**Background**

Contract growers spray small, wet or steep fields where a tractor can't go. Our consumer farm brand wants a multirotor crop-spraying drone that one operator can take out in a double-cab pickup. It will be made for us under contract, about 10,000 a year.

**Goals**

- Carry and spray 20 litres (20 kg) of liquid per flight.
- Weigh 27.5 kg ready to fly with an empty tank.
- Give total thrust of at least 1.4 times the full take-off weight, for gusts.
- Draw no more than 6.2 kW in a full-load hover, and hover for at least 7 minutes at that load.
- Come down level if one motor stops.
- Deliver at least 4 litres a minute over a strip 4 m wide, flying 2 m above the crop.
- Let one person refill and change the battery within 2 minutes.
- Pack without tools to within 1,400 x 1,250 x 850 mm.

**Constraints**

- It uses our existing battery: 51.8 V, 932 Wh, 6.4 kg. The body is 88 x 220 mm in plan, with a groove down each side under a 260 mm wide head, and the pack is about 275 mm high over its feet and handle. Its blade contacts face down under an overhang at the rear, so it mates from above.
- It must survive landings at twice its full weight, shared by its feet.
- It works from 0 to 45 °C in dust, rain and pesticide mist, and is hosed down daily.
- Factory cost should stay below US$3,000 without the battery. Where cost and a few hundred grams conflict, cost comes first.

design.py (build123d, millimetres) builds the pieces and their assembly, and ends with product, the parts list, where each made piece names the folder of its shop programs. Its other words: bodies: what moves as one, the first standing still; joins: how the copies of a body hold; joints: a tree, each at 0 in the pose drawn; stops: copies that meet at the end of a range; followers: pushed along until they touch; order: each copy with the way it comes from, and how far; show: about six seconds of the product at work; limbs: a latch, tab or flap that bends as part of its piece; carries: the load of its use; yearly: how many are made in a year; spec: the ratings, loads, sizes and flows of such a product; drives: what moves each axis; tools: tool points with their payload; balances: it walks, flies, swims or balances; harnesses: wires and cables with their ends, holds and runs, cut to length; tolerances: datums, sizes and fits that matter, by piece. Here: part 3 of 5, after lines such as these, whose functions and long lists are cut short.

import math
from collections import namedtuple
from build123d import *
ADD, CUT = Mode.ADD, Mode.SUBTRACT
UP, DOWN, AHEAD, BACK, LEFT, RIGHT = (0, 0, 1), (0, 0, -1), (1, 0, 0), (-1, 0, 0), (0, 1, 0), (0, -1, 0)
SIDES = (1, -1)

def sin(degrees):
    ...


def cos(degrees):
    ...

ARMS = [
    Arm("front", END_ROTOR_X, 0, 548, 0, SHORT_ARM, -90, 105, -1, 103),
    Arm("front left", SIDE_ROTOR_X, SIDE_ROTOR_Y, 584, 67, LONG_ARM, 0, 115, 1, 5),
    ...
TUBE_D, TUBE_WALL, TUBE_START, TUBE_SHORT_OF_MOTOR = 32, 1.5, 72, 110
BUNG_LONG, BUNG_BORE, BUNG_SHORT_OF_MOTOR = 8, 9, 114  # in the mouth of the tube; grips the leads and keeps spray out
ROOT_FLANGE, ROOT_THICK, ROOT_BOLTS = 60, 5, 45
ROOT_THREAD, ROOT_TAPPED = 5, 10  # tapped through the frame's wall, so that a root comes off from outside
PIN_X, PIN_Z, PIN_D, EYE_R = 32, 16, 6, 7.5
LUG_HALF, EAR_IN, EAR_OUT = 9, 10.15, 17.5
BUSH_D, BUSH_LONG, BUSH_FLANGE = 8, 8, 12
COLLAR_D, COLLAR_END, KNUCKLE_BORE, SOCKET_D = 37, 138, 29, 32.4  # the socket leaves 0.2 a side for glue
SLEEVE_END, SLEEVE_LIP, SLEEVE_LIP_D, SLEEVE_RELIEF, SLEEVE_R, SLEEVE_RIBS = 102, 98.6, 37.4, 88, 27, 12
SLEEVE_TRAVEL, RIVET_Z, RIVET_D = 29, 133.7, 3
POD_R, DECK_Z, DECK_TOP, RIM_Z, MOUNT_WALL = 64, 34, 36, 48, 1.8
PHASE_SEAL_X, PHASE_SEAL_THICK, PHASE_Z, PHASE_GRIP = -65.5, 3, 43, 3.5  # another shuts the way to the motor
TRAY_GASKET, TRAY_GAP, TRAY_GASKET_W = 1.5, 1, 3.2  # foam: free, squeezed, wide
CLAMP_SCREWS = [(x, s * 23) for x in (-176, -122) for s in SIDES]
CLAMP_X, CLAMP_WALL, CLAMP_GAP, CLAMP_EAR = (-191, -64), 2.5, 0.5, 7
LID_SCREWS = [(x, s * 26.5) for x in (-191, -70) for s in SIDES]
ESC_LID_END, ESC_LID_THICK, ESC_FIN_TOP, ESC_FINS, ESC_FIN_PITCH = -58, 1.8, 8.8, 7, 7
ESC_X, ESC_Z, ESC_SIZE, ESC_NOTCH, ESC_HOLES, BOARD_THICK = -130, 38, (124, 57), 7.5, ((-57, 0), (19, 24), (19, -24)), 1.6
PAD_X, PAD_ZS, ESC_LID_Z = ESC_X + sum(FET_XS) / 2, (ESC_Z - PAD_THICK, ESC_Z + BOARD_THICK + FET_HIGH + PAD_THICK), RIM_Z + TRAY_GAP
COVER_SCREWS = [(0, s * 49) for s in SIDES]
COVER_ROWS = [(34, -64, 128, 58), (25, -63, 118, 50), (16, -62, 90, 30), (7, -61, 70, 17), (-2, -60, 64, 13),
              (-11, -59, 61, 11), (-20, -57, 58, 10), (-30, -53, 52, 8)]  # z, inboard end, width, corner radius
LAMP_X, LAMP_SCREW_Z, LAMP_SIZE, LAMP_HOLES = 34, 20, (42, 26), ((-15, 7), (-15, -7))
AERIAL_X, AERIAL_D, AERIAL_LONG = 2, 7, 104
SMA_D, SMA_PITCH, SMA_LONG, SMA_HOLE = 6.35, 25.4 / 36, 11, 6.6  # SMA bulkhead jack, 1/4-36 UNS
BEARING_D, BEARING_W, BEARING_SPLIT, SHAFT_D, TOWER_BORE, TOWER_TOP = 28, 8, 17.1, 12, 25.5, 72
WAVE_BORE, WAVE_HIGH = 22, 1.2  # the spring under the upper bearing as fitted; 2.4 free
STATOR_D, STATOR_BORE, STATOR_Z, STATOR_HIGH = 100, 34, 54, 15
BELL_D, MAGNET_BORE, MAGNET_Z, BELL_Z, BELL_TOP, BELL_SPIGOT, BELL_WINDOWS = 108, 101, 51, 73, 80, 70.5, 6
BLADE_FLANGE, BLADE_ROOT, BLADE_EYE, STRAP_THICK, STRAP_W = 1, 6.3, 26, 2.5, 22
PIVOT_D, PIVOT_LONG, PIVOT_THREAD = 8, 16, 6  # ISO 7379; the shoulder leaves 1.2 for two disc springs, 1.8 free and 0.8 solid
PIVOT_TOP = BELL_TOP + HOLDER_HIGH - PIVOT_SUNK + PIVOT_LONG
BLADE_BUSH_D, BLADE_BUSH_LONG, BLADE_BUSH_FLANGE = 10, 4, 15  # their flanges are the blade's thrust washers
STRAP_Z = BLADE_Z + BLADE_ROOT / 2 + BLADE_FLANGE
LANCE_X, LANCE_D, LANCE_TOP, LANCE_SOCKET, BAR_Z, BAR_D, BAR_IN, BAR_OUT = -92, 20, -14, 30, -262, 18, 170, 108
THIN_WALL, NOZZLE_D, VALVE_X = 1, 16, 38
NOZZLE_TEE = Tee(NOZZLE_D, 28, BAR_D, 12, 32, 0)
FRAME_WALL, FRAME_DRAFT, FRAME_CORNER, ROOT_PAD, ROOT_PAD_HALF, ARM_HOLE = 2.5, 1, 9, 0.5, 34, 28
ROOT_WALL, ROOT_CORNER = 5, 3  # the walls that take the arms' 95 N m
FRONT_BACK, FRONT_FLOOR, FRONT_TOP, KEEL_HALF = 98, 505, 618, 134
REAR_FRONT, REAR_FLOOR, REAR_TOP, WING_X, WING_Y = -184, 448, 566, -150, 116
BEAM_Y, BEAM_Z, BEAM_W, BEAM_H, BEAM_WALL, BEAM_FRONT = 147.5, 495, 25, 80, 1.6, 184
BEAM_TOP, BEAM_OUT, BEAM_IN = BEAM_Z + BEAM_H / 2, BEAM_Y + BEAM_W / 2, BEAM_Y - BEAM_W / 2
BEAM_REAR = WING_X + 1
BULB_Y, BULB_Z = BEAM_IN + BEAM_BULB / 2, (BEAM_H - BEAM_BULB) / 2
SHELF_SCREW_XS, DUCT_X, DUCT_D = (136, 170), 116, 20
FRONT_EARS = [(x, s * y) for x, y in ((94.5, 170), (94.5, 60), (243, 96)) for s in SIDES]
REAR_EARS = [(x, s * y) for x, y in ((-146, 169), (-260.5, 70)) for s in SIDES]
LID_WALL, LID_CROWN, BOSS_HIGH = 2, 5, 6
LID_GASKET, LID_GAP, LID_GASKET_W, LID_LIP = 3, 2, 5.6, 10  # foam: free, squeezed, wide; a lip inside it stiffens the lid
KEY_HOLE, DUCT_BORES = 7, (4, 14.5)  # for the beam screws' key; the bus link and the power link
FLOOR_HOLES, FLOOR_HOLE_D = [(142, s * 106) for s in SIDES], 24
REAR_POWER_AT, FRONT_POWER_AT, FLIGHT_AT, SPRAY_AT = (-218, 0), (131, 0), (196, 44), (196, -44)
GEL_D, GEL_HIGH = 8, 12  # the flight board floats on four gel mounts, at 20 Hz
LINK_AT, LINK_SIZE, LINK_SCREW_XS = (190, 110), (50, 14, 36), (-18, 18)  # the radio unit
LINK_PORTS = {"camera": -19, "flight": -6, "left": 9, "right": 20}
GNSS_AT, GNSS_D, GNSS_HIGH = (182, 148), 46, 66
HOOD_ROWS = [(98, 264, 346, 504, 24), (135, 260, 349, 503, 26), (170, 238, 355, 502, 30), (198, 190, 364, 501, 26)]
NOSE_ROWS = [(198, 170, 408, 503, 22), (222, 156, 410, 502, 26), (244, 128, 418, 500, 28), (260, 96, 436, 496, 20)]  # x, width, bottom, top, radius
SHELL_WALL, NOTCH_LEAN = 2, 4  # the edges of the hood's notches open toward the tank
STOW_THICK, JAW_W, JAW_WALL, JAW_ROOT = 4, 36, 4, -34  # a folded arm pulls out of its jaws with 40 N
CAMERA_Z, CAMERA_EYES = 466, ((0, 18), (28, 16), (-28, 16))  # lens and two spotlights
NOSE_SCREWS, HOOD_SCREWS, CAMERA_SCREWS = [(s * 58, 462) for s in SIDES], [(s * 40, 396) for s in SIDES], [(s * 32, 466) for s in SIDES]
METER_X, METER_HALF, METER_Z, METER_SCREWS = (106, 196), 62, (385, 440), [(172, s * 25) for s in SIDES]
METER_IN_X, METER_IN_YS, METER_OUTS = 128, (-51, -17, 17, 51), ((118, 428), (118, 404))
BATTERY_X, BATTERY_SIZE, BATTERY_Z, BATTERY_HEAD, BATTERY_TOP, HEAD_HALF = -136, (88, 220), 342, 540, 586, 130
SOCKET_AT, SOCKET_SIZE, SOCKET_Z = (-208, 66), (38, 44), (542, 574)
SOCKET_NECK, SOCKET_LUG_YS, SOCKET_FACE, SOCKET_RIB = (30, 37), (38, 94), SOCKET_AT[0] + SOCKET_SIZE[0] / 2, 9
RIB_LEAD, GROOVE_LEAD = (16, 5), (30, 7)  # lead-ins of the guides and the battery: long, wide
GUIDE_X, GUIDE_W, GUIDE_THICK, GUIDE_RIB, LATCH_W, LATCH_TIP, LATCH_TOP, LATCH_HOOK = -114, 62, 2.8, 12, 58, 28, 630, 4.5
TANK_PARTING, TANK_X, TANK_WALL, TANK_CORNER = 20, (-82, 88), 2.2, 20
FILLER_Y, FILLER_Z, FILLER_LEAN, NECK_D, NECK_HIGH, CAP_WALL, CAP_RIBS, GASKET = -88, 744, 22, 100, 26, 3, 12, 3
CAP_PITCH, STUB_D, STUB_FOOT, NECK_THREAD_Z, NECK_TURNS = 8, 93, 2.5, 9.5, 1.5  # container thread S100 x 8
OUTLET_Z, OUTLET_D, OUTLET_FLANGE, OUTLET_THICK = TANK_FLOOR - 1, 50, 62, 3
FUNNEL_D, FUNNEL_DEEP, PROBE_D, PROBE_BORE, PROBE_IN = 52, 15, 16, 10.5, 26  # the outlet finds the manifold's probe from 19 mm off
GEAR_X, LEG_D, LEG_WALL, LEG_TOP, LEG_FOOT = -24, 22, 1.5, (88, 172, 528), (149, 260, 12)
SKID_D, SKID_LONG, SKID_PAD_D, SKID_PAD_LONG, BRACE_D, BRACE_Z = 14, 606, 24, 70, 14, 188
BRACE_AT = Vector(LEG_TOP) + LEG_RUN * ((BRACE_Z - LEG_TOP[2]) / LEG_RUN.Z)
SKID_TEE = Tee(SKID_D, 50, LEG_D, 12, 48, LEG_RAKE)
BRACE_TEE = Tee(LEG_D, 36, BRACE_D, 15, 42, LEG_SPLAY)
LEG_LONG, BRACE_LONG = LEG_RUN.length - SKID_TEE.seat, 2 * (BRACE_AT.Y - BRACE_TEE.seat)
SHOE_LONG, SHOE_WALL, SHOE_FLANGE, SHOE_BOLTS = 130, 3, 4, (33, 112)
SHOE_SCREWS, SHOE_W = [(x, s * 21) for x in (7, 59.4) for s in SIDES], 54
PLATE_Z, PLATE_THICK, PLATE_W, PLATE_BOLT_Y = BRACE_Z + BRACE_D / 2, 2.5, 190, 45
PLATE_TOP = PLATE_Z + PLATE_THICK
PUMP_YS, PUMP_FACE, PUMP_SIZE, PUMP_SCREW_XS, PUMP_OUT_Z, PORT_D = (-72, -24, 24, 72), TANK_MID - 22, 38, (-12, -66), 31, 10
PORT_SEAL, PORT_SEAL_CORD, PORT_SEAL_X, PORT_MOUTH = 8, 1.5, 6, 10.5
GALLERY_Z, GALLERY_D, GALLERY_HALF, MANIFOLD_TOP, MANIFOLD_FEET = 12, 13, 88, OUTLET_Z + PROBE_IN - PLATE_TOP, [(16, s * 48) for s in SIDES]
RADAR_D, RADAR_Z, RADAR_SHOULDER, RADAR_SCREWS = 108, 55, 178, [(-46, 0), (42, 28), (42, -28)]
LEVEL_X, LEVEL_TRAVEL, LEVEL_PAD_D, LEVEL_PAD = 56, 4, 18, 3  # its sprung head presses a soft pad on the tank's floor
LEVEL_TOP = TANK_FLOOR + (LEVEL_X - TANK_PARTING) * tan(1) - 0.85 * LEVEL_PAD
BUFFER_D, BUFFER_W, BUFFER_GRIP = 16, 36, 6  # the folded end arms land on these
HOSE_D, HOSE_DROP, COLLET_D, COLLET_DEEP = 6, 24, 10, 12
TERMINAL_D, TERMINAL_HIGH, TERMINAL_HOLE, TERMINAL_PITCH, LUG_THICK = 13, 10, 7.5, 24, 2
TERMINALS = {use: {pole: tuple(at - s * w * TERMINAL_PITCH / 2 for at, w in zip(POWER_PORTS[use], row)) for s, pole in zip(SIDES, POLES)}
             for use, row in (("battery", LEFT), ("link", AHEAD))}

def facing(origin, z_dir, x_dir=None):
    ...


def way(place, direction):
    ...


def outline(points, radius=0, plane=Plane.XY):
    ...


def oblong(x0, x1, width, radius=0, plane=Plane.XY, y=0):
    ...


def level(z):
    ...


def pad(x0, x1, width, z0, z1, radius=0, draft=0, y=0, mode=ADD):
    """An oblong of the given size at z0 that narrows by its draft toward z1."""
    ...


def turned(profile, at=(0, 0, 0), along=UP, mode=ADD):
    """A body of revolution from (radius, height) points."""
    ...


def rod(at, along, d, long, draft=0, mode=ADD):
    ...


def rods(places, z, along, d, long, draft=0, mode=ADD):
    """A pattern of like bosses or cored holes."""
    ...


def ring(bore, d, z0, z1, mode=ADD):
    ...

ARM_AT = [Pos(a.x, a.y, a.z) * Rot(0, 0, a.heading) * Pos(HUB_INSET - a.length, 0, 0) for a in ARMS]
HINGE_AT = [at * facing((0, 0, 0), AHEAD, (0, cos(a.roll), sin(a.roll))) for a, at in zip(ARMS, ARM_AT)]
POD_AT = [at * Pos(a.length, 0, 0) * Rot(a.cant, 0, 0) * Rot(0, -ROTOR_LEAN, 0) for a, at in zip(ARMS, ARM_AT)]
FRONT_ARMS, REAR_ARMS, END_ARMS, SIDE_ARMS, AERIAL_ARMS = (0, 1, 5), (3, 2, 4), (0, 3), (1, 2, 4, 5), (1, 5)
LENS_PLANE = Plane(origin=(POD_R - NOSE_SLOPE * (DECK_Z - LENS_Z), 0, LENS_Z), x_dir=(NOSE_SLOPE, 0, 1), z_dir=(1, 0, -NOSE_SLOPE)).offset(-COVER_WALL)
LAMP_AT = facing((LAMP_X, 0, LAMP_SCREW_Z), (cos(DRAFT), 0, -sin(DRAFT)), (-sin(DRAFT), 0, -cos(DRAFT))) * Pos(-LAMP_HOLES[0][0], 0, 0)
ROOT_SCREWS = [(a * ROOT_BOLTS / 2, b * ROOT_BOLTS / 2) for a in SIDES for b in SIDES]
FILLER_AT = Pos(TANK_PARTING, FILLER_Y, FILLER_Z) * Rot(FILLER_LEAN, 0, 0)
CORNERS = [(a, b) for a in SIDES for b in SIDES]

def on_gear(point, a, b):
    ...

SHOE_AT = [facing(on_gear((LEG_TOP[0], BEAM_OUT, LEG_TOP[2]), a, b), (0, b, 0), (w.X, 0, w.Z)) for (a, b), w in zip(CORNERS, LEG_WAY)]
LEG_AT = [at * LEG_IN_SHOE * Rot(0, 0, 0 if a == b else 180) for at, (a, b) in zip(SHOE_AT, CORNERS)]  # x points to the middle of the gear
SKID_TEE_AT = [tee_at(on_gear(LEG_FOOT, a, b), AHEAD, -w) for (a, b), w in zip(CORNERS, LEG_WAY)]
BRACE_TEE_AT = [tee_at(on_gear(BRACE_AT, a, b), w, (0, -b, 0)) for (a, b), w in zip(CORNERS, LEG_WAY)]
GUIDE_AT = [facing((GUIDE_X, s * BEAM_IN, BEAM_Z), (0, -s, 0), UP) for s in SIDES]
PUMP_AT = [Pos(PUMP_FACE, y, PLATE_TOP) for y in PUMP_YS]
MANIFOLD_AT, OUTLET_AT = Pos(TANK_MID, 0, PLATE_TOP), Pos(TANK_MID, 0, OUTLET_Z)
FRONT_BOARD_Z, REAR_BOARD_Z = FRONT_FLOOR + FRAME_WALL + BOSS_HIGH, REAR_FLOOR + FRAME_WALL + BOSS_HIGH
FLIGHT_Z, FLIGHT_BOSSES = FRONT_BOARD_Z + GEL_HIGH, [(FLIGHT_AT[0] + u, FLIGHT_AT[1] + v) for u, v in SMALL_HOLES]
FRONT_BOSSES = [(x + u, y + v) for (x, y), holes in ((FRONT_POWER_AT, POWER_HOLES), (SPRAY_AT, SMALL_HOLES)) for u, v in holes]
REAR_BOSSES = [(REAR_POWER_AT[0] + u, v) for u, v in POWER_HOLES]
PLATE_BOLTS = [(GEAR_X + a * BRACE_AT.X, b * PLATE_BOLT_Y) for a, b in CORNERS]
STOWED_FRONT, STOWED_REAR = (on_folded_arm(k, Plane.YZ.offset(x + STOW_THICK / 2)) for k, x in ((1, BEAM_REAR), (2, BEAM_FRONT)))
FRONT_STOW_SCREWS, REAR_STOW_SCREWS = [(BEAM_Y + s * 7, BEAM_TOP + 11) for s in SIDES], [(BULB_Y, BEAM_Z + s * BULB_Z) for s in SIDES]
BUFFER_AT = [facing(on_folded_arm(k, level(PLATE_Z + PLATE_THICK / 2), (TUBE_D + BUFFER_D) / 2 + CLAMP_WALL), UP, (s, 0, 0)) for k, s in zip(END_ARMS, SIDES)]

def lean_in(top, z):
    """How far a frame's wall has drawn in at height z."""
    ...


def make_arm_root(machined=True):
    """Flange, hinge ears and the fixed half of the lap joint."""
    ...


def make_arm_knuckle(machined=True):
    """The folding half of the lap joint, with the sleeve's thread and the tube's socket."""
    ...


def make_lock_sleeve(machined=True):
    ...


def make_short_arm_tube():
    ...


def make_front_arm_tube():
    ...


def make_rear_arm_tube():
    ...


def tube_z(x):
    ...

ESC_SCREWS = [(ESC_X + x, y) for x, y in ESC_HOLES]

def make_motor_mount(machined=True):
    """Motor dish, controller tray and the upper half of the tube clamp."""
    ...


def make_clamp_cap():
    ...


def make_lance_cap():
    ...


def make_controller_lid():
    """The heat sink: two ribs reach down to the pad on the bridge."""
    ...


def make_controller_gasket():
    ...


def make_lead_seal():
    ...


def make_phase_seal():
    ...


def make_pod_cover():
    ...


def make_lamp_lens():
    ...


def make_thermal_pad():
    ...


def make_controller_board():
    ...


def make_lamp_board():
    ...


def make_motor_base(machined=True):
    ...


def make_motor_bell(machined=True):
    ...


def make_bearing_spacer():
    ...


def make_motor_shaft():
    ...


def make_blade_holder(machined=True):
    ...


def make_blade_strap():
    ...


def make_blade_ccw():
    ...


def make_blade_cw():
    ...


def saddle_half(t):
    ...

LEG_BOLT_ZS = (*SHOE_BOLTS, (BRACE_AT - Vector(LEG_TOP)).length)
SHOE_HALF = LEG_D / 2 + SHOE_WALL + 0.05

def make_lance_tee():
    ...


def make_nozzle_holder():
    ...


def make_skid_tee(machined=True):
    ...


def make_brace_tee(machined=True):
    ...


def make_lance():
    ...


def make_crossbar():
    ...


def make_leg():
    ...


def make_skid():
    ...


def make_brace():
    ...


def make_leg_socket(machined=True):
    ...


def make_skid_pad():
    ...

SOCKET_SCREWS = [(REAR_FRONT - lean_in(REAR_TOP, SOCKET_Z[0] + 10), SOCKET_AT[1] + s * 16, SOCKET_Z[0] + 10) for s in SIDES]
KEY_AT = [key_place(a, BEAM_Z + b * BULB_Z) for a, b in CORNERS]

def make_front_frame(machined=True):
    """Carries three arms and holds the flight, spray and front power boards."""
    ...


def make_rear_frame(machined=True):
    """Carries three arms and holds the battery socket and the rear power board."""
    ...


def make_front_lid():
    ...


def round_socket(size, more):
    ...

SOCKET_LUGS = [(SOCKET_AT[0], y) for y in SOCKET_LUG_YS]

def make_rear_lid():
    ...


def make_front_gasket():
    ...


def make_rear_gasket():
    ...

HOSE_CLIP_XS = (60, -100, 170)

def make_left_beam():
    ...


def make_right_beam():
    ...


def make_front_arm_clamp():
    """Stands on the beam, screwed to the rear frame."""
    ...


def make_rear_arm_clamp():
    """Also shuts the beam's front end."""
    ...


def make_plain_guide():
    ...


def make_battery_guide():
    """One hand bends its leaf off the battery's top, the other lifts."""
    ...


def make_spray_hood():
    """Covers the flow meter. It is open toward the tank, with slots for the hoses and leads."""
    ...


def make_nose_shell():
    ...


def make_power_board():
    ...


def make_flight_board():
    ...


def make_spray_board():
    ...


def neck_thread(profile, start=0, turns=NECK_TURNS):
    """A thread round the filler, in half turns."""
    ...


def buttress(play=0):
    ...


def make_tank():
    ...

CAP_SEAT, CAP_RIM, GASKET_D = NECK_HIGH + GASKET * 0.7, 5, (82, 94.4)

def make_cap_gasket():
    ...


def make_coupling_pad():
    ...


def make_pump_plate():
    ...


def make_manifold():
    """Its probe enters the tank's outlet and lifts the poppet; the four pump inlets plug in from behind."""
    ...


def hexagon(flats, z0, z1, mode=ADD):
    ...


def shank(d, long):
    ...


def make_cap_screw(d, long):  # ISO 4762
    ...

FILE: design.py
def make_button_screw(d, long):  # ISO 7380
    head, key = {3: (5.7, 2), 4: (7.6, 2.5), 5: (9.5, 3), 6: (10.5, 4)}[d]
    with BuildPart() as p:
        turned([*shank(d, long), (head / 2, 0), (head / 2, 0.08 * d), (0.45 * head, 0.24 * d), (0.24 * head, 0.55 * d), (0, 0.55 * d)])
        hexagon(key, 0.22 * d, d, CUT)
    return p.part


SHOULDER_SCREWS = {6: (5, 9.5, 10, 4.5, 3), 8: (6, 11, 13, 5.5, 4)}  # ISO 7379: thread, its length, head, its height, key


def make_shoulder_screw(d, long):
    size, threaded, head, high, key = SHOULDER_SCREWS[d]
    with BuildPart() as p:
        turned([*((r, z - long) for r, z in shank(size, threaded)), (d / 2, -long), (d / 2, 0), (head / 2, 0), (head / 2, high - 0.5), (head / 2 - 0.5, high), (0, high)])
        hexagon(key, 0.45 * high, high, CUT)
    return p.part


def make_tapping_screw():  # 2.9 x 9.5
    with BuildPart() as p:
        turned([(0, -9.5), (0.3, -9.5), (1.45, -7.2), (1.45, 0), (2.75, 0), (2.75, 1.4), (1.8, 2.4), (0, 2.4)])
        for long, wide in ((2.8, 0.7), (0.7, 2.8)):
            pad(-long / 2, long / 2, wide, 1.1, 2.4, mode=CUT)
    return p.part


def make_lock_nut(d):  # ISO 10511
    flats, high, top = {4: (7, 3.2, 5), 5: (8, 4.7, 6.2)}[d]
    with BuildPart() as p:
        hexagon(flats, 0, high)
        rod((0, 0, high), UP, 0.94 * flats, top - high, 18)
        Hole(d / 2)
    return p.part


def make_thin_nut(d):  # SMA panel nut, ISO 4035
    flats, high = {SMA_D: (8, 2), 10: (16, 5)}[d]
    with BuildPart() as p:
        hexagon(flats, 0, high)
        Hole(d / 2)
    return p.part


def make_ring(bore, d, high):
    with BuildPart() as p:
        ring(bore, d, 0, high)
    return p.part


def make_o_ring(bore, cord):
    with BuildPart() as p:
        Torus((bore + cord) / 2, cord / 2)
    return p.part


def make_blade_spring():
    """Two discs rim to rim, as fitted."""
    high, thick = PIVOT_TOP - STRAP_Z - STRAP_THICK, 0.4
    with BuildPart() as p:
        turned([(4.1, 0), (4.7, 0), (8, high / 2 - thick), (8, high / 2 + thick), (4.7, high), (4.1, high), (4.1, high - thick), (7.4, high / 2), (4.1, thick)])
    return p.part


RIVET_GRIP = 4.2


def make_rivet():
    r, head = RIVET_D / 2, [(0.875 * RIVET_D, 0), (0.75 * RIVET_D, 0.28 * RIVET_D), (0.4 * RIVET_D, 0.53 * RIVET_D), (0, 0.6 * RIVET_D)]
    with BuildPart() as p:
        turned([*((u, -RIVET_GRIP - v) for u, v in head[::-1]), (r, -RIVET_GRIP), (r, 0), *head])
    return p.part


def make_hinge_bush():
    with BuildPart() as p:
        ring(PIN_D + 0.06, BUSH_D + 0.03, 1 - BUSH_LONG, 0)
        ring(PIN_D + 0.06, BUSH_FLANGE, 0, 1)
    return p.part


def make_blade_bush():
    with BuildPart() as p:
        ring(PIVOT_D + 0.1, BLADE_BUSH_D + 0.08, BLADE_FLANGE - BLADE_BUSH_LONG, 0)
        ring(PIVOT_D + 0.1, BLADE_BUSH_FLANGE, 0, BLADE_FLANGE)
    return p.part


def make_stator():
    """24 wound teeth on a spoked hub."""
    top = STATOR_Z + STATOR_HIGH
    with BuildPart() as p:
        with BuildSketch(level(STATOR_Z)):
            Circle(STATOR_D / 2)
            Circle(STATOR_BORE / 2 + 0.02, mode=CUT)
            with PolarLocations(STATOR_D / 2 - 6, 24, 7.5):
                Rectangle(16, 2.5, mode=CUT)
            with PolarLocations(25.5, 8):
                Circle(5.5, mode=CUT)
        extrude(amount=STATOR_HIGH)
        ring(70, 95, STATOR_Z - 5, STATOR_Z)
        ring(70, 95, top, top + 5)
        pad(-46, -36, 24, STATOR_Z - 14, STATOR_Z - 5, 2)  # the phase leads leave here
    return p.part


def push_in(mouth, out, long):
    """A push-in fitting for 6 x 4 hose: release ring, collet and the socket that stops the hose."""
    r = COLLET_D / 2
    turned([(0, -long), (r, -long), (r, -2.5), (r - 1, -2.5), (r - 1, -1), (r, -1), (r, 0), (0, 0)], mouth, out)
    turned([(0, -long - 4), (2, -long - 4), (2, -COLLET_DEEP), (HOSE_D / 2, -COLLET_DEEP), (HOSE_D / 2, 0), (0, 0)], mouth, out, CUT)


def make_nozzle_body():
    """Threaded stem with a shoulder and a side fitting."""
    half = NOZZLE_TEE.run_long / 2
    with BuildPart() as p:
        turned([(0, -half - 8), (NOZZLE_D / 2, -half - 8), (NOZZLE_D / 2, half), (10, half), (10, half + 11), (7, half + 13), (0, half + 13)])
        push_in((18, 0, VALVE_Z), AHEAD, 14)
        rod((0, 0, half + 7), DOWN, 4, 2 * half + 15, mode=CUT)
    return p.part


TIP_DEEP, TIP_SEAL = 9.6, 2  # the seal stays in the cap when a tip is changed, and is squeezed by a fifth


def make_nozzle_tip():
    """Winged cap with a 110 degree flat-fan tip."""
    half = NOZZLE_TEE.run_long / 2
    with BuildPart() as p:
        turned([(0.5, -half - 20), (3, -half - 20), (5, -half - 13), (10, -half - 13), (12, -half - 10), (12, -half), (0.5, -half)])
        pad(-19, 19, 4, -half - 12, -half - 2, 1)
        rod((0, 0, -half), DOWN, NOZZLE_D, TIP_DEEP, mode=CUT)
        rod((0, 0, -half), DOWN, 4, 17, mode=CUT)
    return p.part


VALVE_Z, VALVE_SCREW = NOZZLE_TEE.run_long / 2 + 5.5, (0, 3.5, -15)


def make_drip_valve():
    """A slit collar is screwed tight round the crossbar; one inlet on top, an outlet to each nozzle and a bleed knob."""
    with BuildPart() as p:
        rod((-14, 0, 0), AHEAD, BAR_D + 8, 28)
        rod((0, 0, -20), UP, 22, 46)
        rod((0, 0, VALVE_Z), LEFT, 12, 26)
        for mouth, out in (((17, 0, VALVE_Z), AHEAD), ((-14, 19, VALVE_Z), BACK), ((0, 0, 36), UP)):
            push_in(mouth, out, 13)
        rod((0, 0, VALVE_Z), LEFT, 3.6, 19, mode=CUT)
        rod((-15, 0, 0), AHEAD, BAR_D, 30, mode=CUT)
        pad(-15, 15, 0.8, -21, 0, mode=CUT)
        for along, d, long in ((LEFT, 6.5, 10), (RIGHT, 3.1, VALVE_SCREW[1]), (RIGHT, 2.3, 12)):
            rod(VALVE_SCREW, along, d, long, mode=CUT)
    return p.part


def make_arm_clip():
    with BuildPart() as p:
        with BuildSketch():
            Circle(TUBE_D / 2 + 1.5)
            with Locations((HOSE_DROP - 5, 0)):
                Rectangle(6, 5)
            with Locations((HOSE_DROP, 0)):
                Circle(HOSE_D / 2 + 1.5)
                Circle(HOSE_D / 2, mode=CUT)
            Circle(TUBE_D / 2, mode=CUT)
        extrude(amount=5, both=True)
    return p.part


CLIP_EYE = (9, 4.2)


def make_p_clip():
    with BuildPart() as p:
        pad(-4, CLIP_EYE[0], 9, 0, 1.6)
        rod((CLIP_EYE[0], -4.5, CLIP_EYE[1]), LEFT, HOSE_D + 2.2, 9)
        rod((CLIP_EYE[0], -4.5, CLIP_EYE[1]), LEFT, HOSE_D, 9, mode=CUT)
        rod((0, 0, 0), UP, 3.3, 1.6, mode=CUT)
    return p.part


ARM_WAY, SIGNAL_WAYS, PUMP_WAYS = {0: 11}, {-4: 3.9, 6: 3.9}, {-4: 9.5, 6: 3.9}  # place and size of each cable's way through a grommet


def make_grommet(hole, wall, ways):
    """It is squeezed into its hole, and its membrane closes round each cable."""
    r = hole / 2 + 0.3
    with BuildPart() as p:
        turned([(0, -1.5), (r + 2, -1.5), (r + 2, 0), (r, 0), (r, wall), (r + 2, wall), (r + 2, wall + 1.5), (r - 1.5, wall + 1.5), (r - 1.5, -0.5), (0, -0.5)])
        for x, d in ways.items():
            rod((x, 0, 0), DOWN, d, 2, mode=CUT)
    return p.part


def make_buffer():
    """A hollow bulb on a channel that grips the plate's edge."""
    r = BUFFER_D / 2
    with BuildPart() as p:
        with BuildSketch(Plane.XZ):
            Circle(r)
            Rectangle(r + BUFFER_GRIP, PLATE_THICK + 4, align=(Align.MAX, Align.CENTER))
            Circle(r - 3.5, mode=CUT)
            with Locations((-r, 0)):
                Rectangle(BUFFER_GRIP, PLATE_THICK - 0.4, align=(Align.MAX, Align.CENTER), mode=CUT)
        extrude(amount=BUFFER_W / 2, both=True)
    return p.part


def make_gel_mount():
    with BuildPart() as p:
        r = GEL_D / 2
        turned([*shank(3, 4), (r, 0), (r, 1.5), (r - 1, 2.5), (r - 1, GEL_HIGH - 2.5), (r, GEL_HIGH - 1.5), (r, GEL_HIGH), (1.5, GEL_HIGH), (1.5, GEL_HIGH - 5.4), (0, GEL_HIGH - 5.4)])
    return p.part


def make_radio_unit():
    long, wide, high = LINK_SIZE
    with BuildPart() as p:
        pad(-long / 2, long / 2, wide, 0, high, 2)
        rods([(LINK_PORTS[side], 0) for side in ("left", "right")], high, UP, SMA_D, 6)
        rods([(x, 0) for x in LINK_SCREW_XS], 0, UP, 3, 7, mode=CUT)
    return p.part


def make_power_terminal():
    r, spigot = TERMINAL_D / 2, TERMINAL_HOLE / 2 - 0.1
    with BuildPart() as p:
        turned([(0, -BOARD_THICK), (spigot, -BOARD_THICK), (spigot, 0), (r, 0), (r, TERMINAL_HIGH), (3, TERMINAL_HIGH), (3, 0.5), (0, 0.5)])
    return p.part


def make_duct_bung(bore):
    r = DUCT_D / 2
    with BuildPart() as p:
        turned([(bore / 2, -8), (r - 0.5, -8), (r + 0.3, -6.5), (r + 0.3, 0), (r + 1.5, 0), (r + 1.5, 1.5), (bore / 2, 1.5)])
    return p.part


def make_key_plug():
    with BuildPart() as p:
        rod((0, 0, 0), UP, KEY_HOLE + 0.5, ROOT_WALL)
        chamfer(p.edges().filter_by(GeomType.CIRCLE), 0.6)
    return p.part


TIE_MOUNT_HIGH = 4.6


def make_tie_mount():
    """The bundle lies along x on the bridge."""
    with BuildPart() as p:
        pad(-9.5, 9.5, 19, 0, 1, 2)
        pad(-5, 5, 5, 1, TIE_MOUNT_HIGH)
        pad(-3, 3, 5, 1, TIE_MOUNT_HIGH - 1.4, mode=CUT)
    return p.part


def make_tube_bung():
    with BuildPart() as p:
        ring(BUNG_BORE, TUBE_D - 2 * TUBE_WALL + 0.6, -BUNG_LONG / 2, BUNG_LONG / 2)
        chamfer(p.edges().filter_by(GeomType.CIRCLE), 1)
    return p.part


def make_radio_aerial():
    with BuildPart() as p:
        turned([(0, -AERIAL_LONG), (AERIAL_D / 2 - 1, -AERIAL_LONG), (AERIAL_D / 2, 2 - AERIAL_LONG), (AERIAL_D / 2, -12), (5, -8), (5, 0), (SMA_D / 2, 0), (SMA_D / 2, SMA_LONG), (0, SMA_LONG)])
    return p.part


def make_gnss_aerial():
    with BuildPart() as p:
        turned([(0, -10), (5, -10), (5, 0), (GNSS_D / 2, 0), (GNSS_D / 2 - 1, 6), (15, 30), (12.5, GNSS_HIGH), (0, GNSS_HIGH)])
        fillet(p.edges().group_by(Axis.Z)[-1], 5)
    return p.part

def make_battery():
    x0, x1 = BATTERY_X - BATTERY_SIZE[0] / 2, BATTERY_X + BATTERY_SIZE[0] / 2
    with BuildPart() as p:
        pad(x0, x1, BATTERY_SIZE[1], BATTERY_Z, BATTERY_HEAD, 6)
        for s in SIDES:
            pad(GUIDE_X - GUIDE_RIB - 1.4, GUIDE_X + GUIDE_RIB + 1.4, 10.6, BATTERY_Z, BATTERY_HEAD, y=s * BATTERY_SIZE[1] / 2, mode=CUT)
            loft([oblong(GUIDE_X - GUIDE_RIB - 1.4 - more, GUIDE_X + GUIDE_RIB + 1.4 + more, 10.6 + 2 * more, plane=level(BATTERY_Z + z), y=s * BATTERY_SIZE[1] / 2)
                  for z, more in ((0, GROOVE_LEAD[1]), (GROOVE_LEAD[0], 0))], ruled=True, mode=CUT)
        for y in range(-80, 81, 20):  # cooling flutes
            pad(x0 - 1, x0 + 1.5, 6, BATTERY_Z + 14, BATTERY_HEAD - 10, y=y, mode=CUT)
        pad(x0, x1, BATTERY_SIZE[1] + 4, BATTERY_HEAD, BATTERY_TOP, 8)
        pad(GUIDE_X - 22, x1, 2 * HEAD_HALF, BATTERY_HEAD, BATTERY_TOP, 8)
        pad(SOCKET_AT[0] - 21, x0 + 8, SOCKET_SIZE[1] + 6, SOCKET_Z[1], BATTERY_TOP + 6, 5, y=SOCKET_AT[1])
        for s in SIDES:
            pad(SOCKET_AT[0] + s * 9 - 1.6, SOCKET_AT[0] + s * 9 + 1.6, 30.4, SOCKET_Z[1], SOCKET_Z[1] + 13, y=SOCKET_AT[1], mode=CUT)
            pad(SOCKET_AT[0] + s * 9 - 3.1, SOCKET_AT[0] + s * 9 + 3.1, 33.4, SOCKET_Z[1], SOCKET_Z[1] + 3, draft=30, y=SOCKET_AT[1], mode=CUT)
        for half, high, mode in ((70, 20, ADD), (54, 11, CUT)):  # handle over a finger well
            low = BATTERY_TOP - (10 if mode == ADD else 18)
            extrude(outline([(-half, low), (half, low), (half - 8, BATTERY_TOP + high), (8 - half, BATTERY_TOP + high)], 6, Plane.YZ.offset(BATTERY_X)),
                    11 if mode == ADD else 30, both=True, mode=mode)
        for a, b in CORNERS:
            rod((BATTERY_X + a * 34, b * 88, BATTERY_Z), DOWN, 16, 10, 10)
    return p.part


def make_battery_socket():
    """Its pointed blades float in the neck. The lid's gasket seals on the shoulder, between two tapped lugs."""
    x, y = SOCKET_AT
    with BuildPart() as p:
        extrude(outline(round_socket(SOCKET_SIZE, 0), 3, level(SOCKET_Z[0])), REAR_TOP - SOCKET_Z[0])
        extrude(outline(round_socket(SOCKET_NECK, 0), 3, level(REAR_TOP)), SOCKET_Z[1] - REAR_TOP)
        pad(x - 5, x + 5, SOCKET_LUG_YS[1] - SOCKET_LUG_YS[0] + 10, REAR_TOP - 8, REAR_TOP, 4, y=y)
        rods(SOCKET_LUGS, REAR_TOP, DOWN, 3, 7, mode=CUT)
        for s in SIDES:
            pad(x + s * 9 - 1.5, x + s * 9 + 1.5, 30, SOCKET_Z[1], SOCKET_Z[1] + 10, y=y)
            pad(x + s * 9 - 1.5, x + s * 9 + 1.5, 30, SOCKET_Z[1] + 10, SOCKET_Z[1] + 12, draft=30, y=y)
        for _, v, z in SOCKET_SCREWS:
            rod((SOCKET_FACE, v, z), BACK, 4, 9, mode=CUT)
    return p.part


def make_pump():
    """Head and motor body; x = 0 is the face with the inlet, the outlet and the lead."""
    with BuildPart() as p:
        extrude(oblong(-PUMP_SIZE / 2 - 2, PUMP_SIZE / 2 + 2, PUMP_SIZE, 6, Plane.YZ, PUMP_SIZE / 2), 34, dir=BACK)
        rod((-34, 0, PUMP_SIZE / 2), BACK, PUMP_SIZE - 2, 46)
        pad(-76, -56, 20, 0, 8)
        rod((0, 0, GALLERY_Z), AHEAD, PORT_D, 10)
        push_in((10, 0, PUMP_OUT_Z), AHEAD, 16)
        turned([(PORT_SEAL / 2, -1.1), (PORT_D / 2, -1.1), (PORT_D / 2, 1.1), (PORT_SEAL / 2, 1.1)], (PORT_SEAL_X, 0, GALLERY_Z), AHEAD, CUT)
        rod((10, 0, GALLERY_Z), BACK, 5.5, 20, mode=CUT)
        rod((-8, 0, PUMP_SIZE / 2 + 2), BACK, 24, 6, mode=CUT)  # diaphragm chamber
        rod((-80, 0, PUMP_SIZE / 2), AHEAD, 6.06, 40, mode=CUT)
        for x in PUMP_SCREW_XS:
            rod((x, 0, 0), UP, 4, 7, mode=CUT)
    return p.part


def make_pump_rotor():
    with BuildPart() as p:
        turned([(0, -38), (3, -38), (3, 0.1), (PUMP_SIZE / 2 - 2, 0.1), (PUMP_SIZE / 2 - 2, 23), (PUMP_SIZE / 2 - 5, 26), (0, 26)], (-80, 0, PUMP_SIZE / 2), BACK)
    return p.part


def make_gallery_plug():
    with BuildPart() as p:
        turned([(0, -8), (GALLERY_D / 2 - 0.06, -8), (GALLERY_D / 2 + 0.02, 0), (9, 0), (9, 3), (0, 3)])
    return p.part


PROBE_SEAL, SEAL_Z = 15, 17


def make_outlet_valve():
    """A flush welding flange with a funnel, and a socket with a groove for its seal. The hood over it draws from the floor through strainer slots."""
    r, groove, throat, hood = PROBE_D / 2 + 0.2, PROBE_SEAL / 2 + 2, FUNNEL_DEEP - OUTLET_THICK, OUTLET_D / 2
    with BuildPart() as p:
        turned([(0, 44), (hood - 8, 44), (hood, 10), (hood, 0), (hood - 2, 0), (hood - 2, 10), (hood - 9.6, 42), (0, 42)])
        for long, wide in ((60, 8), (8, 60)):
            pad(-long / 2, long / 2, wide, TANK_WALL, 10, mode=CUT)
        turned([(FUNNEL_D / 2, -OUTLET_THICK), (OUTLET_FLANGE / 2, -OUTLET_THICK), (OUTLET_FLANGE / 2, 0), (hood, 0), (r + 3.5, throat - 0.5), (r + 3.5, PROBE_IN),
                (r, PROBE_IN), (r, SEAL_Z + 1.4), (groove, SEAL_Z + 1.4), (groove, SEAL_Z - 1.4), (r, SEAL_Z - 1.4), (r, throat)])
    return p.part


def make_tank_cap():
    r, top, groove = NECK_D / 2 + CAP_WALL, CAP_SEAT + CAP_WALL, neck_thread(buttress(0.4), -1, NECK_TURNS + 1.5)
    with BuildPart() as p:
        rod((0, 0, CAP_RIM), UP, 2 * r, top - CAP_RIM, 1)
        fillet(p.edges().group_by(Axis.Z)[-1], 2)
        for k in range(CAP_RIBS):
            rib = Plane.XY.rotated((0, 0, (k + 0.5) * 360 / CAP_RIBS))
            loft([oblong(r - 2, r + 3.5, 5, 0.8, rib.offset(CAP_RIM)), oblong(r - 2, r + 2, 4, 0.8, rib.offset(top - 3))], ruled=True)
        rod((0, 0, CAP_RIM), UP, STUB_D + 1, CAP_SEAT - CAP_RIM, mode=CUT)
        add(groove, mode=CUT)
        rod((0, 0, CAP_SEAT), UP, 8, CAP_WALL, mode=CUT)
    return p.part


def make_cap_vent():
    with BuildPart() as p:
        turned([(0.8, -CAP_WALL - 3), (3.6, -CAP_WALL - 3), (4.6, -CAP_WALL), (4, -CAP_WALL), (4, 0), (8, 0), (7, 3), (0.8, 3)])
    return p.part


def make_flow_meter():
    low, high = METER_Z
    with BuildPart() as p:
        pad(*METER_X, 2 * METER_HALF, low, high, 6)
        pad(METER_SCREWS[0][0] - 7, METER_SCREWS[0][0] + 7, 64, high, FRONT_FLOOR, 3)
        pad(METER_SCREWS[0][0] - 8, METER_SCREWS[0][0] + 8, 36, high, FRONT_FLOOR - 14, mode=CUT)
        for y in METER_IN_YS:
            push_in((METER_IN_X, y, low - 12), DOWN, 12)
            rod((METER_X[0] + 12, y * 0.9, high), UP, 18, 22)  # purge solenoids
        for s in SIDES:
            for x, z in METER_OUTS:
                push_in((x, s * (METER_HALF + 10), z), (0, s, 0), 12)
        rods(METER_SCREWS, FRONT_FLOOR, DOWN, 4, 10, mode=CUT)
        for y, z in HOOD_SCREWS:
            rod((METER_X[1], y, z), BACK, 4, 10, mode=CUT)
    return p.part


def make_camera():
    back, front = NOSE_ROWS[0][0], NOSE_ROWS[-1][0]
    with BuildPart() as p:
        extrude(oblong(-40, 40, 36, 6, Plane.YZ.offset(back), CAMERA_Z), front - back - 14, dir=AHEAD)
        for y, d in CAMERA_EYES:
            rod((front - 14, y, CAMERA_Z), AHEAD, d, 15)
            rod((front + 1, y, CAMERA_Z), BACK, d - 3, 1.5, 45, CUT)
        for y, z in CAMERA_SCREWS:
            rod((back, y, z), AHEAD, 3, 8, mode=CUT)
    return p.part


LEVEL_STOP = (16, 18)  # the collar of the sensor's head


def make_level_sensor():
    with BuildPart() as p:
        pad(-12, 12, 20, 0, 36, 6)
        rod((0, 0, LEVEL_STOP[0]), UP, 12.1, 20, mode=CUT)
        rod((0, 0, LEVEL_STOP[0] - LEVEL_TRAVEL), UP, 16, LEVEL_STOP[1] - LEVEL_STOP[0] + 2 * LEVEL_TRAVEL, mode=CUT)
        for s in SIDES:
            rod((s * 7, 0, 0), UP, 3, 8, mode=CUT)
    return p.part


def make_level_sensor_head():
    (low, high), top, r = LEVEL_STOP, LEVEL_TOP - PLATE_TOP, LEVEL_PAD_D / 2 - 0.2
    with BuildPart() as p:
        turned([(0, low), (7.5, low), (7.5, high), (6, high), (6, top - 4), (r + 1.5, top - 4), (r + 1.5, top + 1.5), (r, top + 1.5), (r, top), (0, top)])
    return p.part


def make_radar():
    r = RADAR_D / 2
    with BuildPart() as p:
        turned([(0, RADAR_Z), (r, RADAR_Z), (r, RADAR_SHOULDER - 14), (r + 2, RADAR_SHOULDER - 13), (r + 2, RADAR_SHOULDER), (r - 2, RADAR_SHOULDER + 4), (0, RADAR_SHOULDER + 4)])
        fillet(p.edges().group_by(Axis.Z)[0], 7)
        rod((0, 0, RADAR_Z + 4), UP, RADAR_D - 8, RADAR_SHOULDER - RADAR_Z - 22, mode=CUT)
        rod((0, 0, RADAR_SHOULDER - 20), UP, 12.06, 16, mode=CUT)
        rod((-40, 0, RADAR_SHOULDER - 20), UP, 3, 30, mode=CUT)  # breather
        for x, y in RADAR_SCREWS:
            rod((x, y, PLATE_Z), DOWN, 10, PLATE_Z - RADAR_SHOULDER)
            rod((x, y, PLATE_Z), DOWN, 4, 10, mode=CUT)
        rod((r - 2, 0, RADAR_SHOULDER - 6), AHEAD, 10, 10)
    return p.part


def make_radar_antenna():
    with BuildPart() as p:
        pad(-7, 7, RADAR_D - 22, RADAR_Z + 10, RADAR_SHOULDER - 26, 2)
        rod((0, 0, RADAR_SHOULDER - 26), UP, 40, 7.9)
        rod((0, 0, RADAR_SHOULDER - 20), UP, 12, 15.9)
    return p.part


# ---------------------------------------------------------------- assembly

FLIP = Rot(180, 0, 0)
CCW_ARMS, CW_ARMS = ([k for k, a in enumerate(ARMS) if a.sense == s] for s in SIDES)
ARM_CLIP_XS = (235, 480)
ARM_CLIP_AT = [ARM_AT[k] * facing((x, 0, 0), AHEAD, DOWN) for k in SIDE_ARMS for x in ARM_CLIP_XS]
BEAM_CLIP_AT = [facing((x, s * BULB_Y, BEAM_Z - BEAM_H / 2), DOWN, (0, s, 0)) for s in SIDES for x in HOSE_CLIP_XS]
PIN_AT = [at * facing((PIN_X, 0, PIN_Z), (0, 1 if way(at, LEFT).Z > -0.5 else -1, 0), UP) for at in HINGE_AT]
BUNG_AT = [at * Pos(0, 0, a.length - BUNG_SHORT_OF_MOTOR) for a, at in zip(ARMS, HINGE_AT)]
WALL_TIES = [(0, 582), (72, 592), (66, 520), (0, 522), (-66, 520), (-72, 592)]  # y and z, for each arm's leads
WALL_TIE_AT = [facing((x + inward * (FRAME_WALL + lean_in(top, z)), y, z), (inward * cos(FRAME_DRAFT), 0, sin(FRAME_DRAFT)), LEFT) * Rot(0, 0, 0 if y else 90)
               for k, (y, z) in enumerate(WALL_TIES) for x, inward, top in [(FRONT_BACK, 1, FRONT_TOP) if k in FRONT_ARMS else (REAR_FRONT, -1, REAR_TOP)]]
DUCT_AT = [[facing((WING_X - ROOT_WALL - lean_in(REAR_TOP, BEAM_Z), s * BEAM_Y, BEAM_Z), BACK), Pos(DUCT_X, s * BEAM_Y, BEAM_TOP + FRAME_WALL)] for s in SIDES]
DECK_TIE_AT = [Pos(94, s * 30, PLATE_TOP) for s in SIDES]
GNSS_PLACES = [Pos(GNSS_AT[0], s * GNSS_AT[1], FRONT_TOP + LID_GAP + LID_WALL) for s in SIDES]
AERIAL_AT = [POD_AT[k] * Pos(AERIAL_X, 0, COVER_ROWS[-1][0]) for k in AERIAL_ARMS]
SKID_BOLT_AT = [at * Rot(0, 0, 90 if way(at, LEFT).Y * b > 0 else -90) for at, (_, b) in zip(SKID_TEE_AT, CORNERS)]
STOW_AT = {name: [facing((c.X, s * c.Y, c.Z), (s, 0, 0), (0, s, 0)) for s in SIDES] for name, c in (("Front arm clamp", STOWED_FRONT), ("Rear arm clamp", STOWED_REAR))}
STOW_SCREW_AT = [facing((x + STOW_THICK, s * y, z), AHEAD) for x, screws in ((BEAM_REAR, FRONT_STOW_SCREWS), (BEAM_FRONT, REAR_STOW_SCREWS)) for s in SIDES for y, z in screws]
POWER_AT, RADIO_AT = (Pos(*REAR_POWER_AT, REAR_BOARD_Z), Pos(*FRONT_POWER_AT, FRONT_BOARD_Z)), Pos(*LINK_AT, FRONT_FLOOR + FRAME_WALL)
TERMINAL_AT = {(n, use, pole): POWER_AT[n] * Pos(*at, BOARD_THICK) for n, use in ((0, "battery"), (0, "link"), (1, "link")) for pole, at in TERMINALS[use].items()}

if __name__ == "__main__":
    arm_root, arm_knuckle, lock_sleeve = make_arm_root(), make_arm_knuckle(), make_lock_sleeve()
    short_tube, front_tube, rear_tube, bung = make_short_arm_tube(), make_front_arm_tube(), make_rear_arm_tube(), make_tube_bung()
    motor_mount, clamp, lance_cap, controller_lid, pod_cover = make_motor_mount(), make_clamp_cap(), make_lance_cap(), make_controller_lid(), make_pod_cover()
    lens, thermal_pad, controller, lamp, power_board = make_lamp_lens(), make_thermal_pad(), make_controller_board(), make_lamp_board(), make_power_board()
    base, bell, shaft, stator = make_motor_base(), make_motor_bell(), make_motor_shaft(), make_stator()
    magnets = make_ring(MAGNET_BORE, BELL_D, BELL_Z - MAGNET_Z)
    outer_ring, inner_ring = make_ring(BEARING_SPLIT + 0.1, BEARING_D, BEARING_W), make_ring(SHAFT_D, BEARING_SPLIT, BEARING_W)
    holder, strap, blade_ccw, blade_cw = make_blade_holder(), make_blade_strap(), make_blade_ccw(), make_blade_cw()
    lance, crossbar, lance_tee, nozzle_holder = make_lance(), make_crossbar(), make_lance_tee(), make_nozzle_holder()
    nozzle_body, nozzle_tip, drip_valve, tie_mount = make_nozzle_body(), make_nozzle_tip(), make_drip_valve(), make_tie_mount()
    leg, skid, brace, leg_socket, skid_tee, brace_tee, skid_pad = make_leg(), make_skid(), make_brace(), make_leg_socket(), make_skid_tee(), make_brace_tee(), make_skid_pad()
    pump, pump_rotor, gallery_plug, buffer, gel_mount, terminal = make_pump(), make_pump_rotor(), make_gallery_plug(), make_buffer(), make_gel_mount(), make_power_terminal()
    tray_gasket, lead_seal, phase_seal, wave_spring = make_controller_gasket(), make_lead_seal(), make_phase_seal(), make_ring(WAVE_BORE, BEARING_D - 0.4, WAVE_HIGH)
    front_clamp, rear_clamp = make_front_arm_clamp(), make_rear_arm_clamp()
    arm_grommet, key_plug, (bus_bung, power_bung) = make_grommet(ARM_HOLE, 6.5, ARM_WAY), make_key_plug(), (make_duct_bung(bore) for bore in DUCT_BORES)
    hinge_pin, blade_bolt, spacer = make_shoulder_screw(PIN_D, 2 * EAR_OUT), make_shoulder_screw(PIVOT_D, PIVOT_LONG), make_bearing_spacer()
    blade_spring, inlet_ring, tip_seal = make_blade_spring(), make_o_ring(PORT_SEAL, PORT_SEAL_CORD), make_ring(6, NOZZLE_D + 0.5, TIP_SEAL)
    gnss, aerial, arm_clip, p_clip, bush, rivet = make_gnss_aerial(), make_radio_aerial(), make_arm_clip(), make_p_clip(), make_hinge_bush(), make_rivet()
    o_ring, blade_bush, shaft_washer, tapping = make_o_ring(COLLAR_D, 2), make_blade_bush(), make_ring(5.3, 15, 1.2), make_tapping_screw()
    cap = {size: make_cap_screw(*size) for size in ((3, 6), (3, 8), (4, 8), (4, 12), (4, 16), (4, 25), (4, 35), (5, 12), (5, 16))}
    button = {size: make_button_screw(*size) for size in ((3, 6), (3, 8), (3, 10), (4, 8), (4, 10), (4, 12), (5, 10), (6, 10))}
    nut, thin_nut = {d: make_lock_nut(d) for d in (4, 5)}, {d: make_thin_nut(d) for d in (SMA_D, 10)}

    assembly = Compound(children=[
        make_front_frame(),  # Front frame-1
        make_rear_frame(),  # Rear frame-1
        make_left_beam(),  # Left beam-1
        make_right_beam(),  # Right beam-1
        *[Pos(x, s * BULB_Y, BEAM_TOP + 5) * cap[5, 12] for s in SIDES for x in SHELF_SCREW_XS],  # Shelf screw
        *[facing((WING_X - ROOT_WALL - lean_in(REAR_TOP, BEAM_Z + b * BULB_Z - 3), a * BULB_Y, BEAM_Z + b * BULB_Z), BACK) * cap[5, 16] for a, b in CORNERS],  # Beam screw
        Pos(0, 0, FRONT_TOP + (LID_GAP - LID_GASKET) / 2) * make_front_gasket(),  # Front gasket-1
        Pos(0, 0, REAR_TOP + (LID_GAP - LID_GASKET) / 2) * make_rear_gasket(),  # Rear gasket-1
        Pos(0, 0, FRONT_TOP + LID_GAP) * make_front_lid(),  # Front lid-1
        Pos(0, 0, REAR_TOP + LID_GAP) * make_rear_lid(),  # Rear lid-1
        *[Pos(x, y, FRONT_TOP + LID_GAP + LID_WALL) * button[3, 10] for x, y in FRONT_EARS],  # Front lid screw
        *[Pos(x, y, REAR_TOP + LID_GAP + LID_WALL) * button[3, 10] for x, y in REAR_EARS + SOCKET_LUGS],  # Rear lid screw
        GUIDE_AT[0] * make_plain_guide(),  # Plain guide-1
        GUIDE_AT[1] * make_battery_guide(),  # Battery guide-1
        *[at * Pos(s * BULB_Z, 0, GUIDE_THICK) * button[4, 10] for at in GUIDE_AT for s in SIDES],  # Guide screw
        *[at * front_clamp for at in STOW_AT["Front arm clamp"]],  # Front arm clamp
        *[at * rear_clamp for at in STOW_AT["Rear arm clamp"]],  # Rear arm clamp
        *[at * button[4, 10] for at in STOW_SCREW_AT],  # Arm clamp screw
        make_battery(),  # Battery-1
        make_battery_socket(),  # Battery socket-1
        *[facing(at, AHEAD) * Pos(0, 0, 0.03) * button[4, 12] for at in SOCKET_SCREWS],  # Socket screw
        *[at * power_board for at in POWER_AT],  # Power board
        *[at * terminal for at in TERMINAL_AT.values()],  # Power terminal
        *[at * Pos(0, 0, TERMINAL_HIGH + LUG_THICK) * button[6, 10] for at in TERMINAL_AT.values()],  # Terminal screw
        RADIO_AT * make_radio_unit(),  # Radio unit-1
        *[RADIO_AT * Pos(x, 0, -FRAME_WALL) * FLIP * button[3, 8] for x in LINK_SCREW_XS],  # Radio screw
        *[Pos(x, y, FRONT_BOARD_Z) * gel_mount for x, y in FLIGHT_BOSSES],  # Gel mount
        Pos(*FLIGHT_AT, FLIGHT_Z) * make_flight_board(),  # Flight board-1
        Pos(*SPRAY_AT, FRONT_BOARD_Z) * make_spray_board(),  # Spray board-1
        *[Pos(x, y, REAR_BOARD_Z + BOARD_THICK) * cap[3, 6] for x, y in REAR_BOSSES],  # Board screw
        *[Pos(x, y, FRONT_BOARD_Z + BOARD_THICK) * cap[3, 6] for x, y in FRONT_BOSSES],  # Board screw
        *[Pos(x, y, FLIGHT_Z + BOARD_THICK) * cap[3, 6] for x, y in FLIGHT_BOSSES],  # Board screw
        Pos(*FLOOR_HOLES[0], FRONT_FLOOR) * make_grommet(FLOOR_HOLE_D, FRAME_WALL, SIGNAL_WAYS),  # Grommet-1
        Pos(*FLOOR_HOLES[1], FRONT_FLOOR) * make_grommet(FLOOR_HOLE_D, FRAME_WALL, PUMP_WAYS),  # Pump grommet-1
        *[at * FLIP * arm_grommet for at in HINGE_AT],  # Arm grommet
        *[at * bus_bung for at in DUCT_AT[0]],  # Bus bung
        *[at * power_bung for at in DUCT_AT[1]],  # Power bung
        *[at * key_plug for at in KEY_AT],  # Key plug
        *[at * tie_mount for at in WALL_TIE_AT + DECK_TIE_AT],  # Tie mount
        *[at * gnss for at in GNSS_PLACES],  # Satellite aerial
        *[at * Pos(0, 0, -LID_WALL) * FLIP * thin_nut[10] for at in GNSS_PLACES],  # Satellite aerial nut
        make_flow_meter(),  # Flow meter-1
        *[Pos(x, y, FRONT_FLOOR + FRAME_WALL) * button[4, 10] for x, y in METER_SCREWS],  # Meter screw
        make_spray_hood(),  # Spray hood-1
        *[facing((HOOD_ROWS[-1][0], y, z), AHEAD) * button[4, 8] for y, z in HOOD_SCREWS],  # Hood screw
        make_nose_shell(),  # Nose shell-1
        *[facing((HOOD_ROWS[-1][0] - SHELL_WALL, y, z), BACK) * tapping for y, z in NOSE_SCREWS],  # Nose screw
        make_camera(),  # Camera-1
        *[facing((HOOD_ROWS[-1][0] - SHELL_WALL, y, z), BACK) * button[3, 8] for y, z in CAMERA_SCREWS],  # Camera screw
        make_tank(),  # Tank-1
        FILLER_AT * make_tank_cap(),  # Tank cap-1
        FILLER_AT * Pos(0, 0, CAP_SEAT - GASKET) * make_cap_gasket(),  # Cap gasket-1
        FILLER_AT * Pos(0, 0, CAP_SEAT + CAP_WALL) * make_cap_vent(),  # Cap vent-1
        OUTLET_AT * make_outlet_valve(),  # Outlet valve-1
        OUTLET_AT * Pos(0, 0, SEAL_Z) * make_o_ring(PROBE_SEAL, 2),  # Outlet O-ring-1
        *[at * leg_socket for at in SHOE_AT],  # Leg socket
        *[at * Pos(x, y, SHOE_FLANGE) * button[5, 10] for at in SHOE_AT for x, y in SHOE_SCREWS],  # Leg socket screw
        *[at * leg for at in LEG_AT],  # Leg
        *[at * facing((SHOE_HALF + 0.04, 0, z), AHEAD) * cap[4, 35] for at in LEG_AT for z in SHOE_BOLTS],  # Leg bolt
        *[at * facing((-SHOE_HALF - 0.04, 0, z), BACK) * nut[4] for at in LEG_AT for z in SHOE_BOLTS],  # Leg nut
        *[at * brace_tee for at in BRACE_TEE_AT],  # Brace tee
        *[at * facing((saddle_half(BRACE_TEE), 0, LEG_BOLT_ZS[-1]), AHEAD) * cap[4, 35] for at in LEG_AT],  # Tee bolt
        *[at * facing((-saddle_half(BRACE_TEE), 0, LEG_BOLT_ZS[-1]), BACK) * nut[4] for at in LEG_AT],  # Tee nut
        *[facing((GEAR_X + s * BRACE_AT.X, -BRACE_LONG / 2, BRACE_Z), LEFT, UP) * brace for s in SIDES],  # Brace
        *[at * skid_tee for at in SKID_TEE_AT],  # Skid tee
        *[facing((GEAR_X - SKID_LONG / 2, s * LEG_FOOT[1], LEG_FOOT[2]), AHEAD, way(at, LEFT)) * skid for s, at in zip(SIDES, SKID_TEE_AT)],  # Skid
        *[at * facing((saddle_half(SKID_TEE), 0, 0), AHEAD) * cap[4, 25] for at in SKID_BOLT_AT],  # Skid bolt
        *[at * facing((-saddle_half(SKID_TEE), 0, 0), BACK) * nut[4] for at in SKID_BOLT_AT],  # Skid nut
        *[facing(on_gear((SKID_LONG / 2, *LEG_FOOT[1:]), a, b), (-a, 0, 0)) * skid_pad for a, b in CORNERS],  # Skid pad
        Pos(0, 0, PLATE_Z) * make_pump_plate(),  # Pump plate-1
        *[at * buffer for at in BUFFER_AT],  # Arm buffer
        *[Pos(x, y, PLATE_TOP) * cap[4, 25] for x, y in PLATE_BOLTS],  # Plate bolt
        *[Pos(x, y, BRACE_Z - BRACE_D / 2) * FLIP * nut[4] for x, y in PLATE_BOLTS],  # Plate nut
        *[at * pump for at in PUMP_AT],  # Pump
        *[at * pump_rotor for at in PUMP_AT],  # Pump rotor
        *[at * facing((PORT_SEAL_X, 0, GALLERY_Z), AHEAD) * inlet_ring for at in PUMP_AT],  # Inlet O-ring
        *[at * Pos(x, 0, -PLATE_THICK) * FLIP * button[4, 8] for at in PUMP_AT for x in PUMP_SCREW_XS],  # Pump screw
        MANIFOLD_AT * make_manifold(),  # Manifold-1
        *[MANIFOLD_AT * facing((0, s * GALLERY_HALF, GALLERY_Z), (0, s, 0)) * gallery_plug for s in SIDES],  # Gallery plug
        *[MANIFOLD_AT * Pos(x, y, -PLATE_THICK) * FLIP * tapping for x, y in MANIFOLD_FEET],  # Manifold screw
        Pos(LEVEL_X, 0, PLATE_TOP) * make_level_sensor(),  # Level sensor-1
        Pos(LEVEL_X, 0, PLATE_TOP) * make_level_sensor_head(),  # Level sensor head-1
        Pos(LEVEL_X, 0, LEVEL_TOP) * make_coupling_pad(),  # Coupling pad-1
        *[Pos(LEVEL_X + s * 7, 0, PLATE_Z) * FLIP * button[3, 8] for s in SIDES],  # Sensor screw
        Pos(GEAR_X, 0, 0) * make_radar(),  # Radar-1
        Pos(GEAR_X, 0, 0) * make_radar_antenna(),  # Radar antenna-1
        *[Pos(GEAR_X + x, y, PLATE_TOP) * button[4, 10] for x, y in RADAR_SCREWS],  # Radar screw
        *[at * arm_root for at in HINGE_AT],  # Arm root
        *[at * Pos(x, y, ROOT_THICK) * cap[ROOT_THREAD, 12] for at in HINGE_AT for x, y in ROOT_SCREWS],  # Root screw
        *[at * Pos(0, 0, EAR_OUT) * hinge_pin for at in PIN_AT],  # Hinge pin
        *[at * Pos(0, 0, -EAR_OUT) * FLIP * nut[5] for at in PIN_AT],  # Hinge nut
        *[at * arm_knuckle for at in HINGE_AT],  # Arm knuckle
        *[at * facing((PIN_X, s * LUG_HALF, PIN_Z), (0, s, 0)) * bush for at in HINGE_AT for s in SIDES],  # Hinge bush
        *[at * lock_sleeve for at in HINGE_AT],  # Lock sleeve
        *[at * Pos(0, 0, SLEEVE_LIP - 1) * o_ring for at in HINGE_AT],  # Sleeve O-ring
        *[at * facing((s * COLLAR_D / 2, 0, RIVET_Z), (s, 0, 0)) * rivet for at in HINGE_AT for s in SIDES],  # Tube rivet

        *[HINGE_AT[k] * Pos(0, 0, TUBE_START) * short_tube for k in END_ARMS],  # Short arm tube
        *[HINGE_AT[k] * Pos(0, 0, TUBE_START) * front_tube for k in FRONT_ARMS[1:]],  # Front arm tube
        *[HINGE_AT[k] * Pos(0, 0, TUBE_START) * rear_tube for k in REAR_ARMS[1:]],  # Rear arm tube
        *[at * bung for at in BUNG_AT],  # Tube bung
        *[at * motor_mount for at in POD_AT],  # Motor mount
        *[POD_AT[k] * clamp for k in END_ARMS],  # Clamp cap
        *[POD_AT[k] * lance_cap for k in SIDE_ARMS],  # Lance cap
        *[at * Pos(x, y, tube_z(x) - CLAMP_EAR) * FLIP * cap[4, 16] for at in POD_AT for x, y in CLAMP_SCREWS],  # Clamp screw
        *[at * Pos(0, 0, DECK_TOP) * lead_seal for at in POD_AT],  # Lead seal
        *[at * facing((PHASE_SEAL_X, 0, 0), AHEAD, UP) * phase_seal for at in POD_AT],  # Phase seal
        *[at * facing((PAD_X, 0, z), toward, AHEAD) * thermal_pad for at in POD_AT for z, toward in zip(PAD_ZS, (UP, DOWN))],  # Thermal pad
        *[at * Pos(ESC_X, 0, ESC_Z) * controller for at in POD_AT],  # Controller board
        *[at * Pos(x, y, ESC_Z + BOARD_THICK) * button[3, 6] for at in POD_AT for x, y in ESC_SCREWS],  # Controller screw
        *[at * Pos(0, 0, RIM_Z + (TRAY_GAP - TRAY_GASKET) / 2) * tray_gasket for at in POD_AT],  # Controller gasket
        *[at * Pos(0, 0, ESC_LID_Z) * controller_lid for at in POD_AT],  # Controller lid
        *[at * Pos(x, y, ESC_LID_Z + ESC_LID_THICK) * cap[3, 8] for at in POD_AT for x, y in LID_SCREWS],  # Controller lid screw
        *[at * LAMP_AT * lamp for at in POD_AT],  # Lamp board
        *[at * LAMP_AT * Pos(x, y, BOARD_THICK) * button[3, 6] for at in POD_AT for x, y in LAMP_HOLES],  # Lamp screw
        *[at * pod_cover for at in POD_AT],  # Pod cover
        *[at * Location(LENS_PLANE) * lens for at in (POD_AT[k] for k in FRONT_ARMS)],  # Front lens
        *[at * Location(LENS_PLANE) * lens for at in (POD_AT[k] for k in REAR_ARMS)],  # Rear lens
        *[at * Pos(x, y, DECK_Z - 2) * FLIP * cap[3, 8] for at in POD_AT for x, y in COVER_SCREWS],  # Cover screw
        *[at * aerial for at in AERIAL_AT],  # Radio aerial
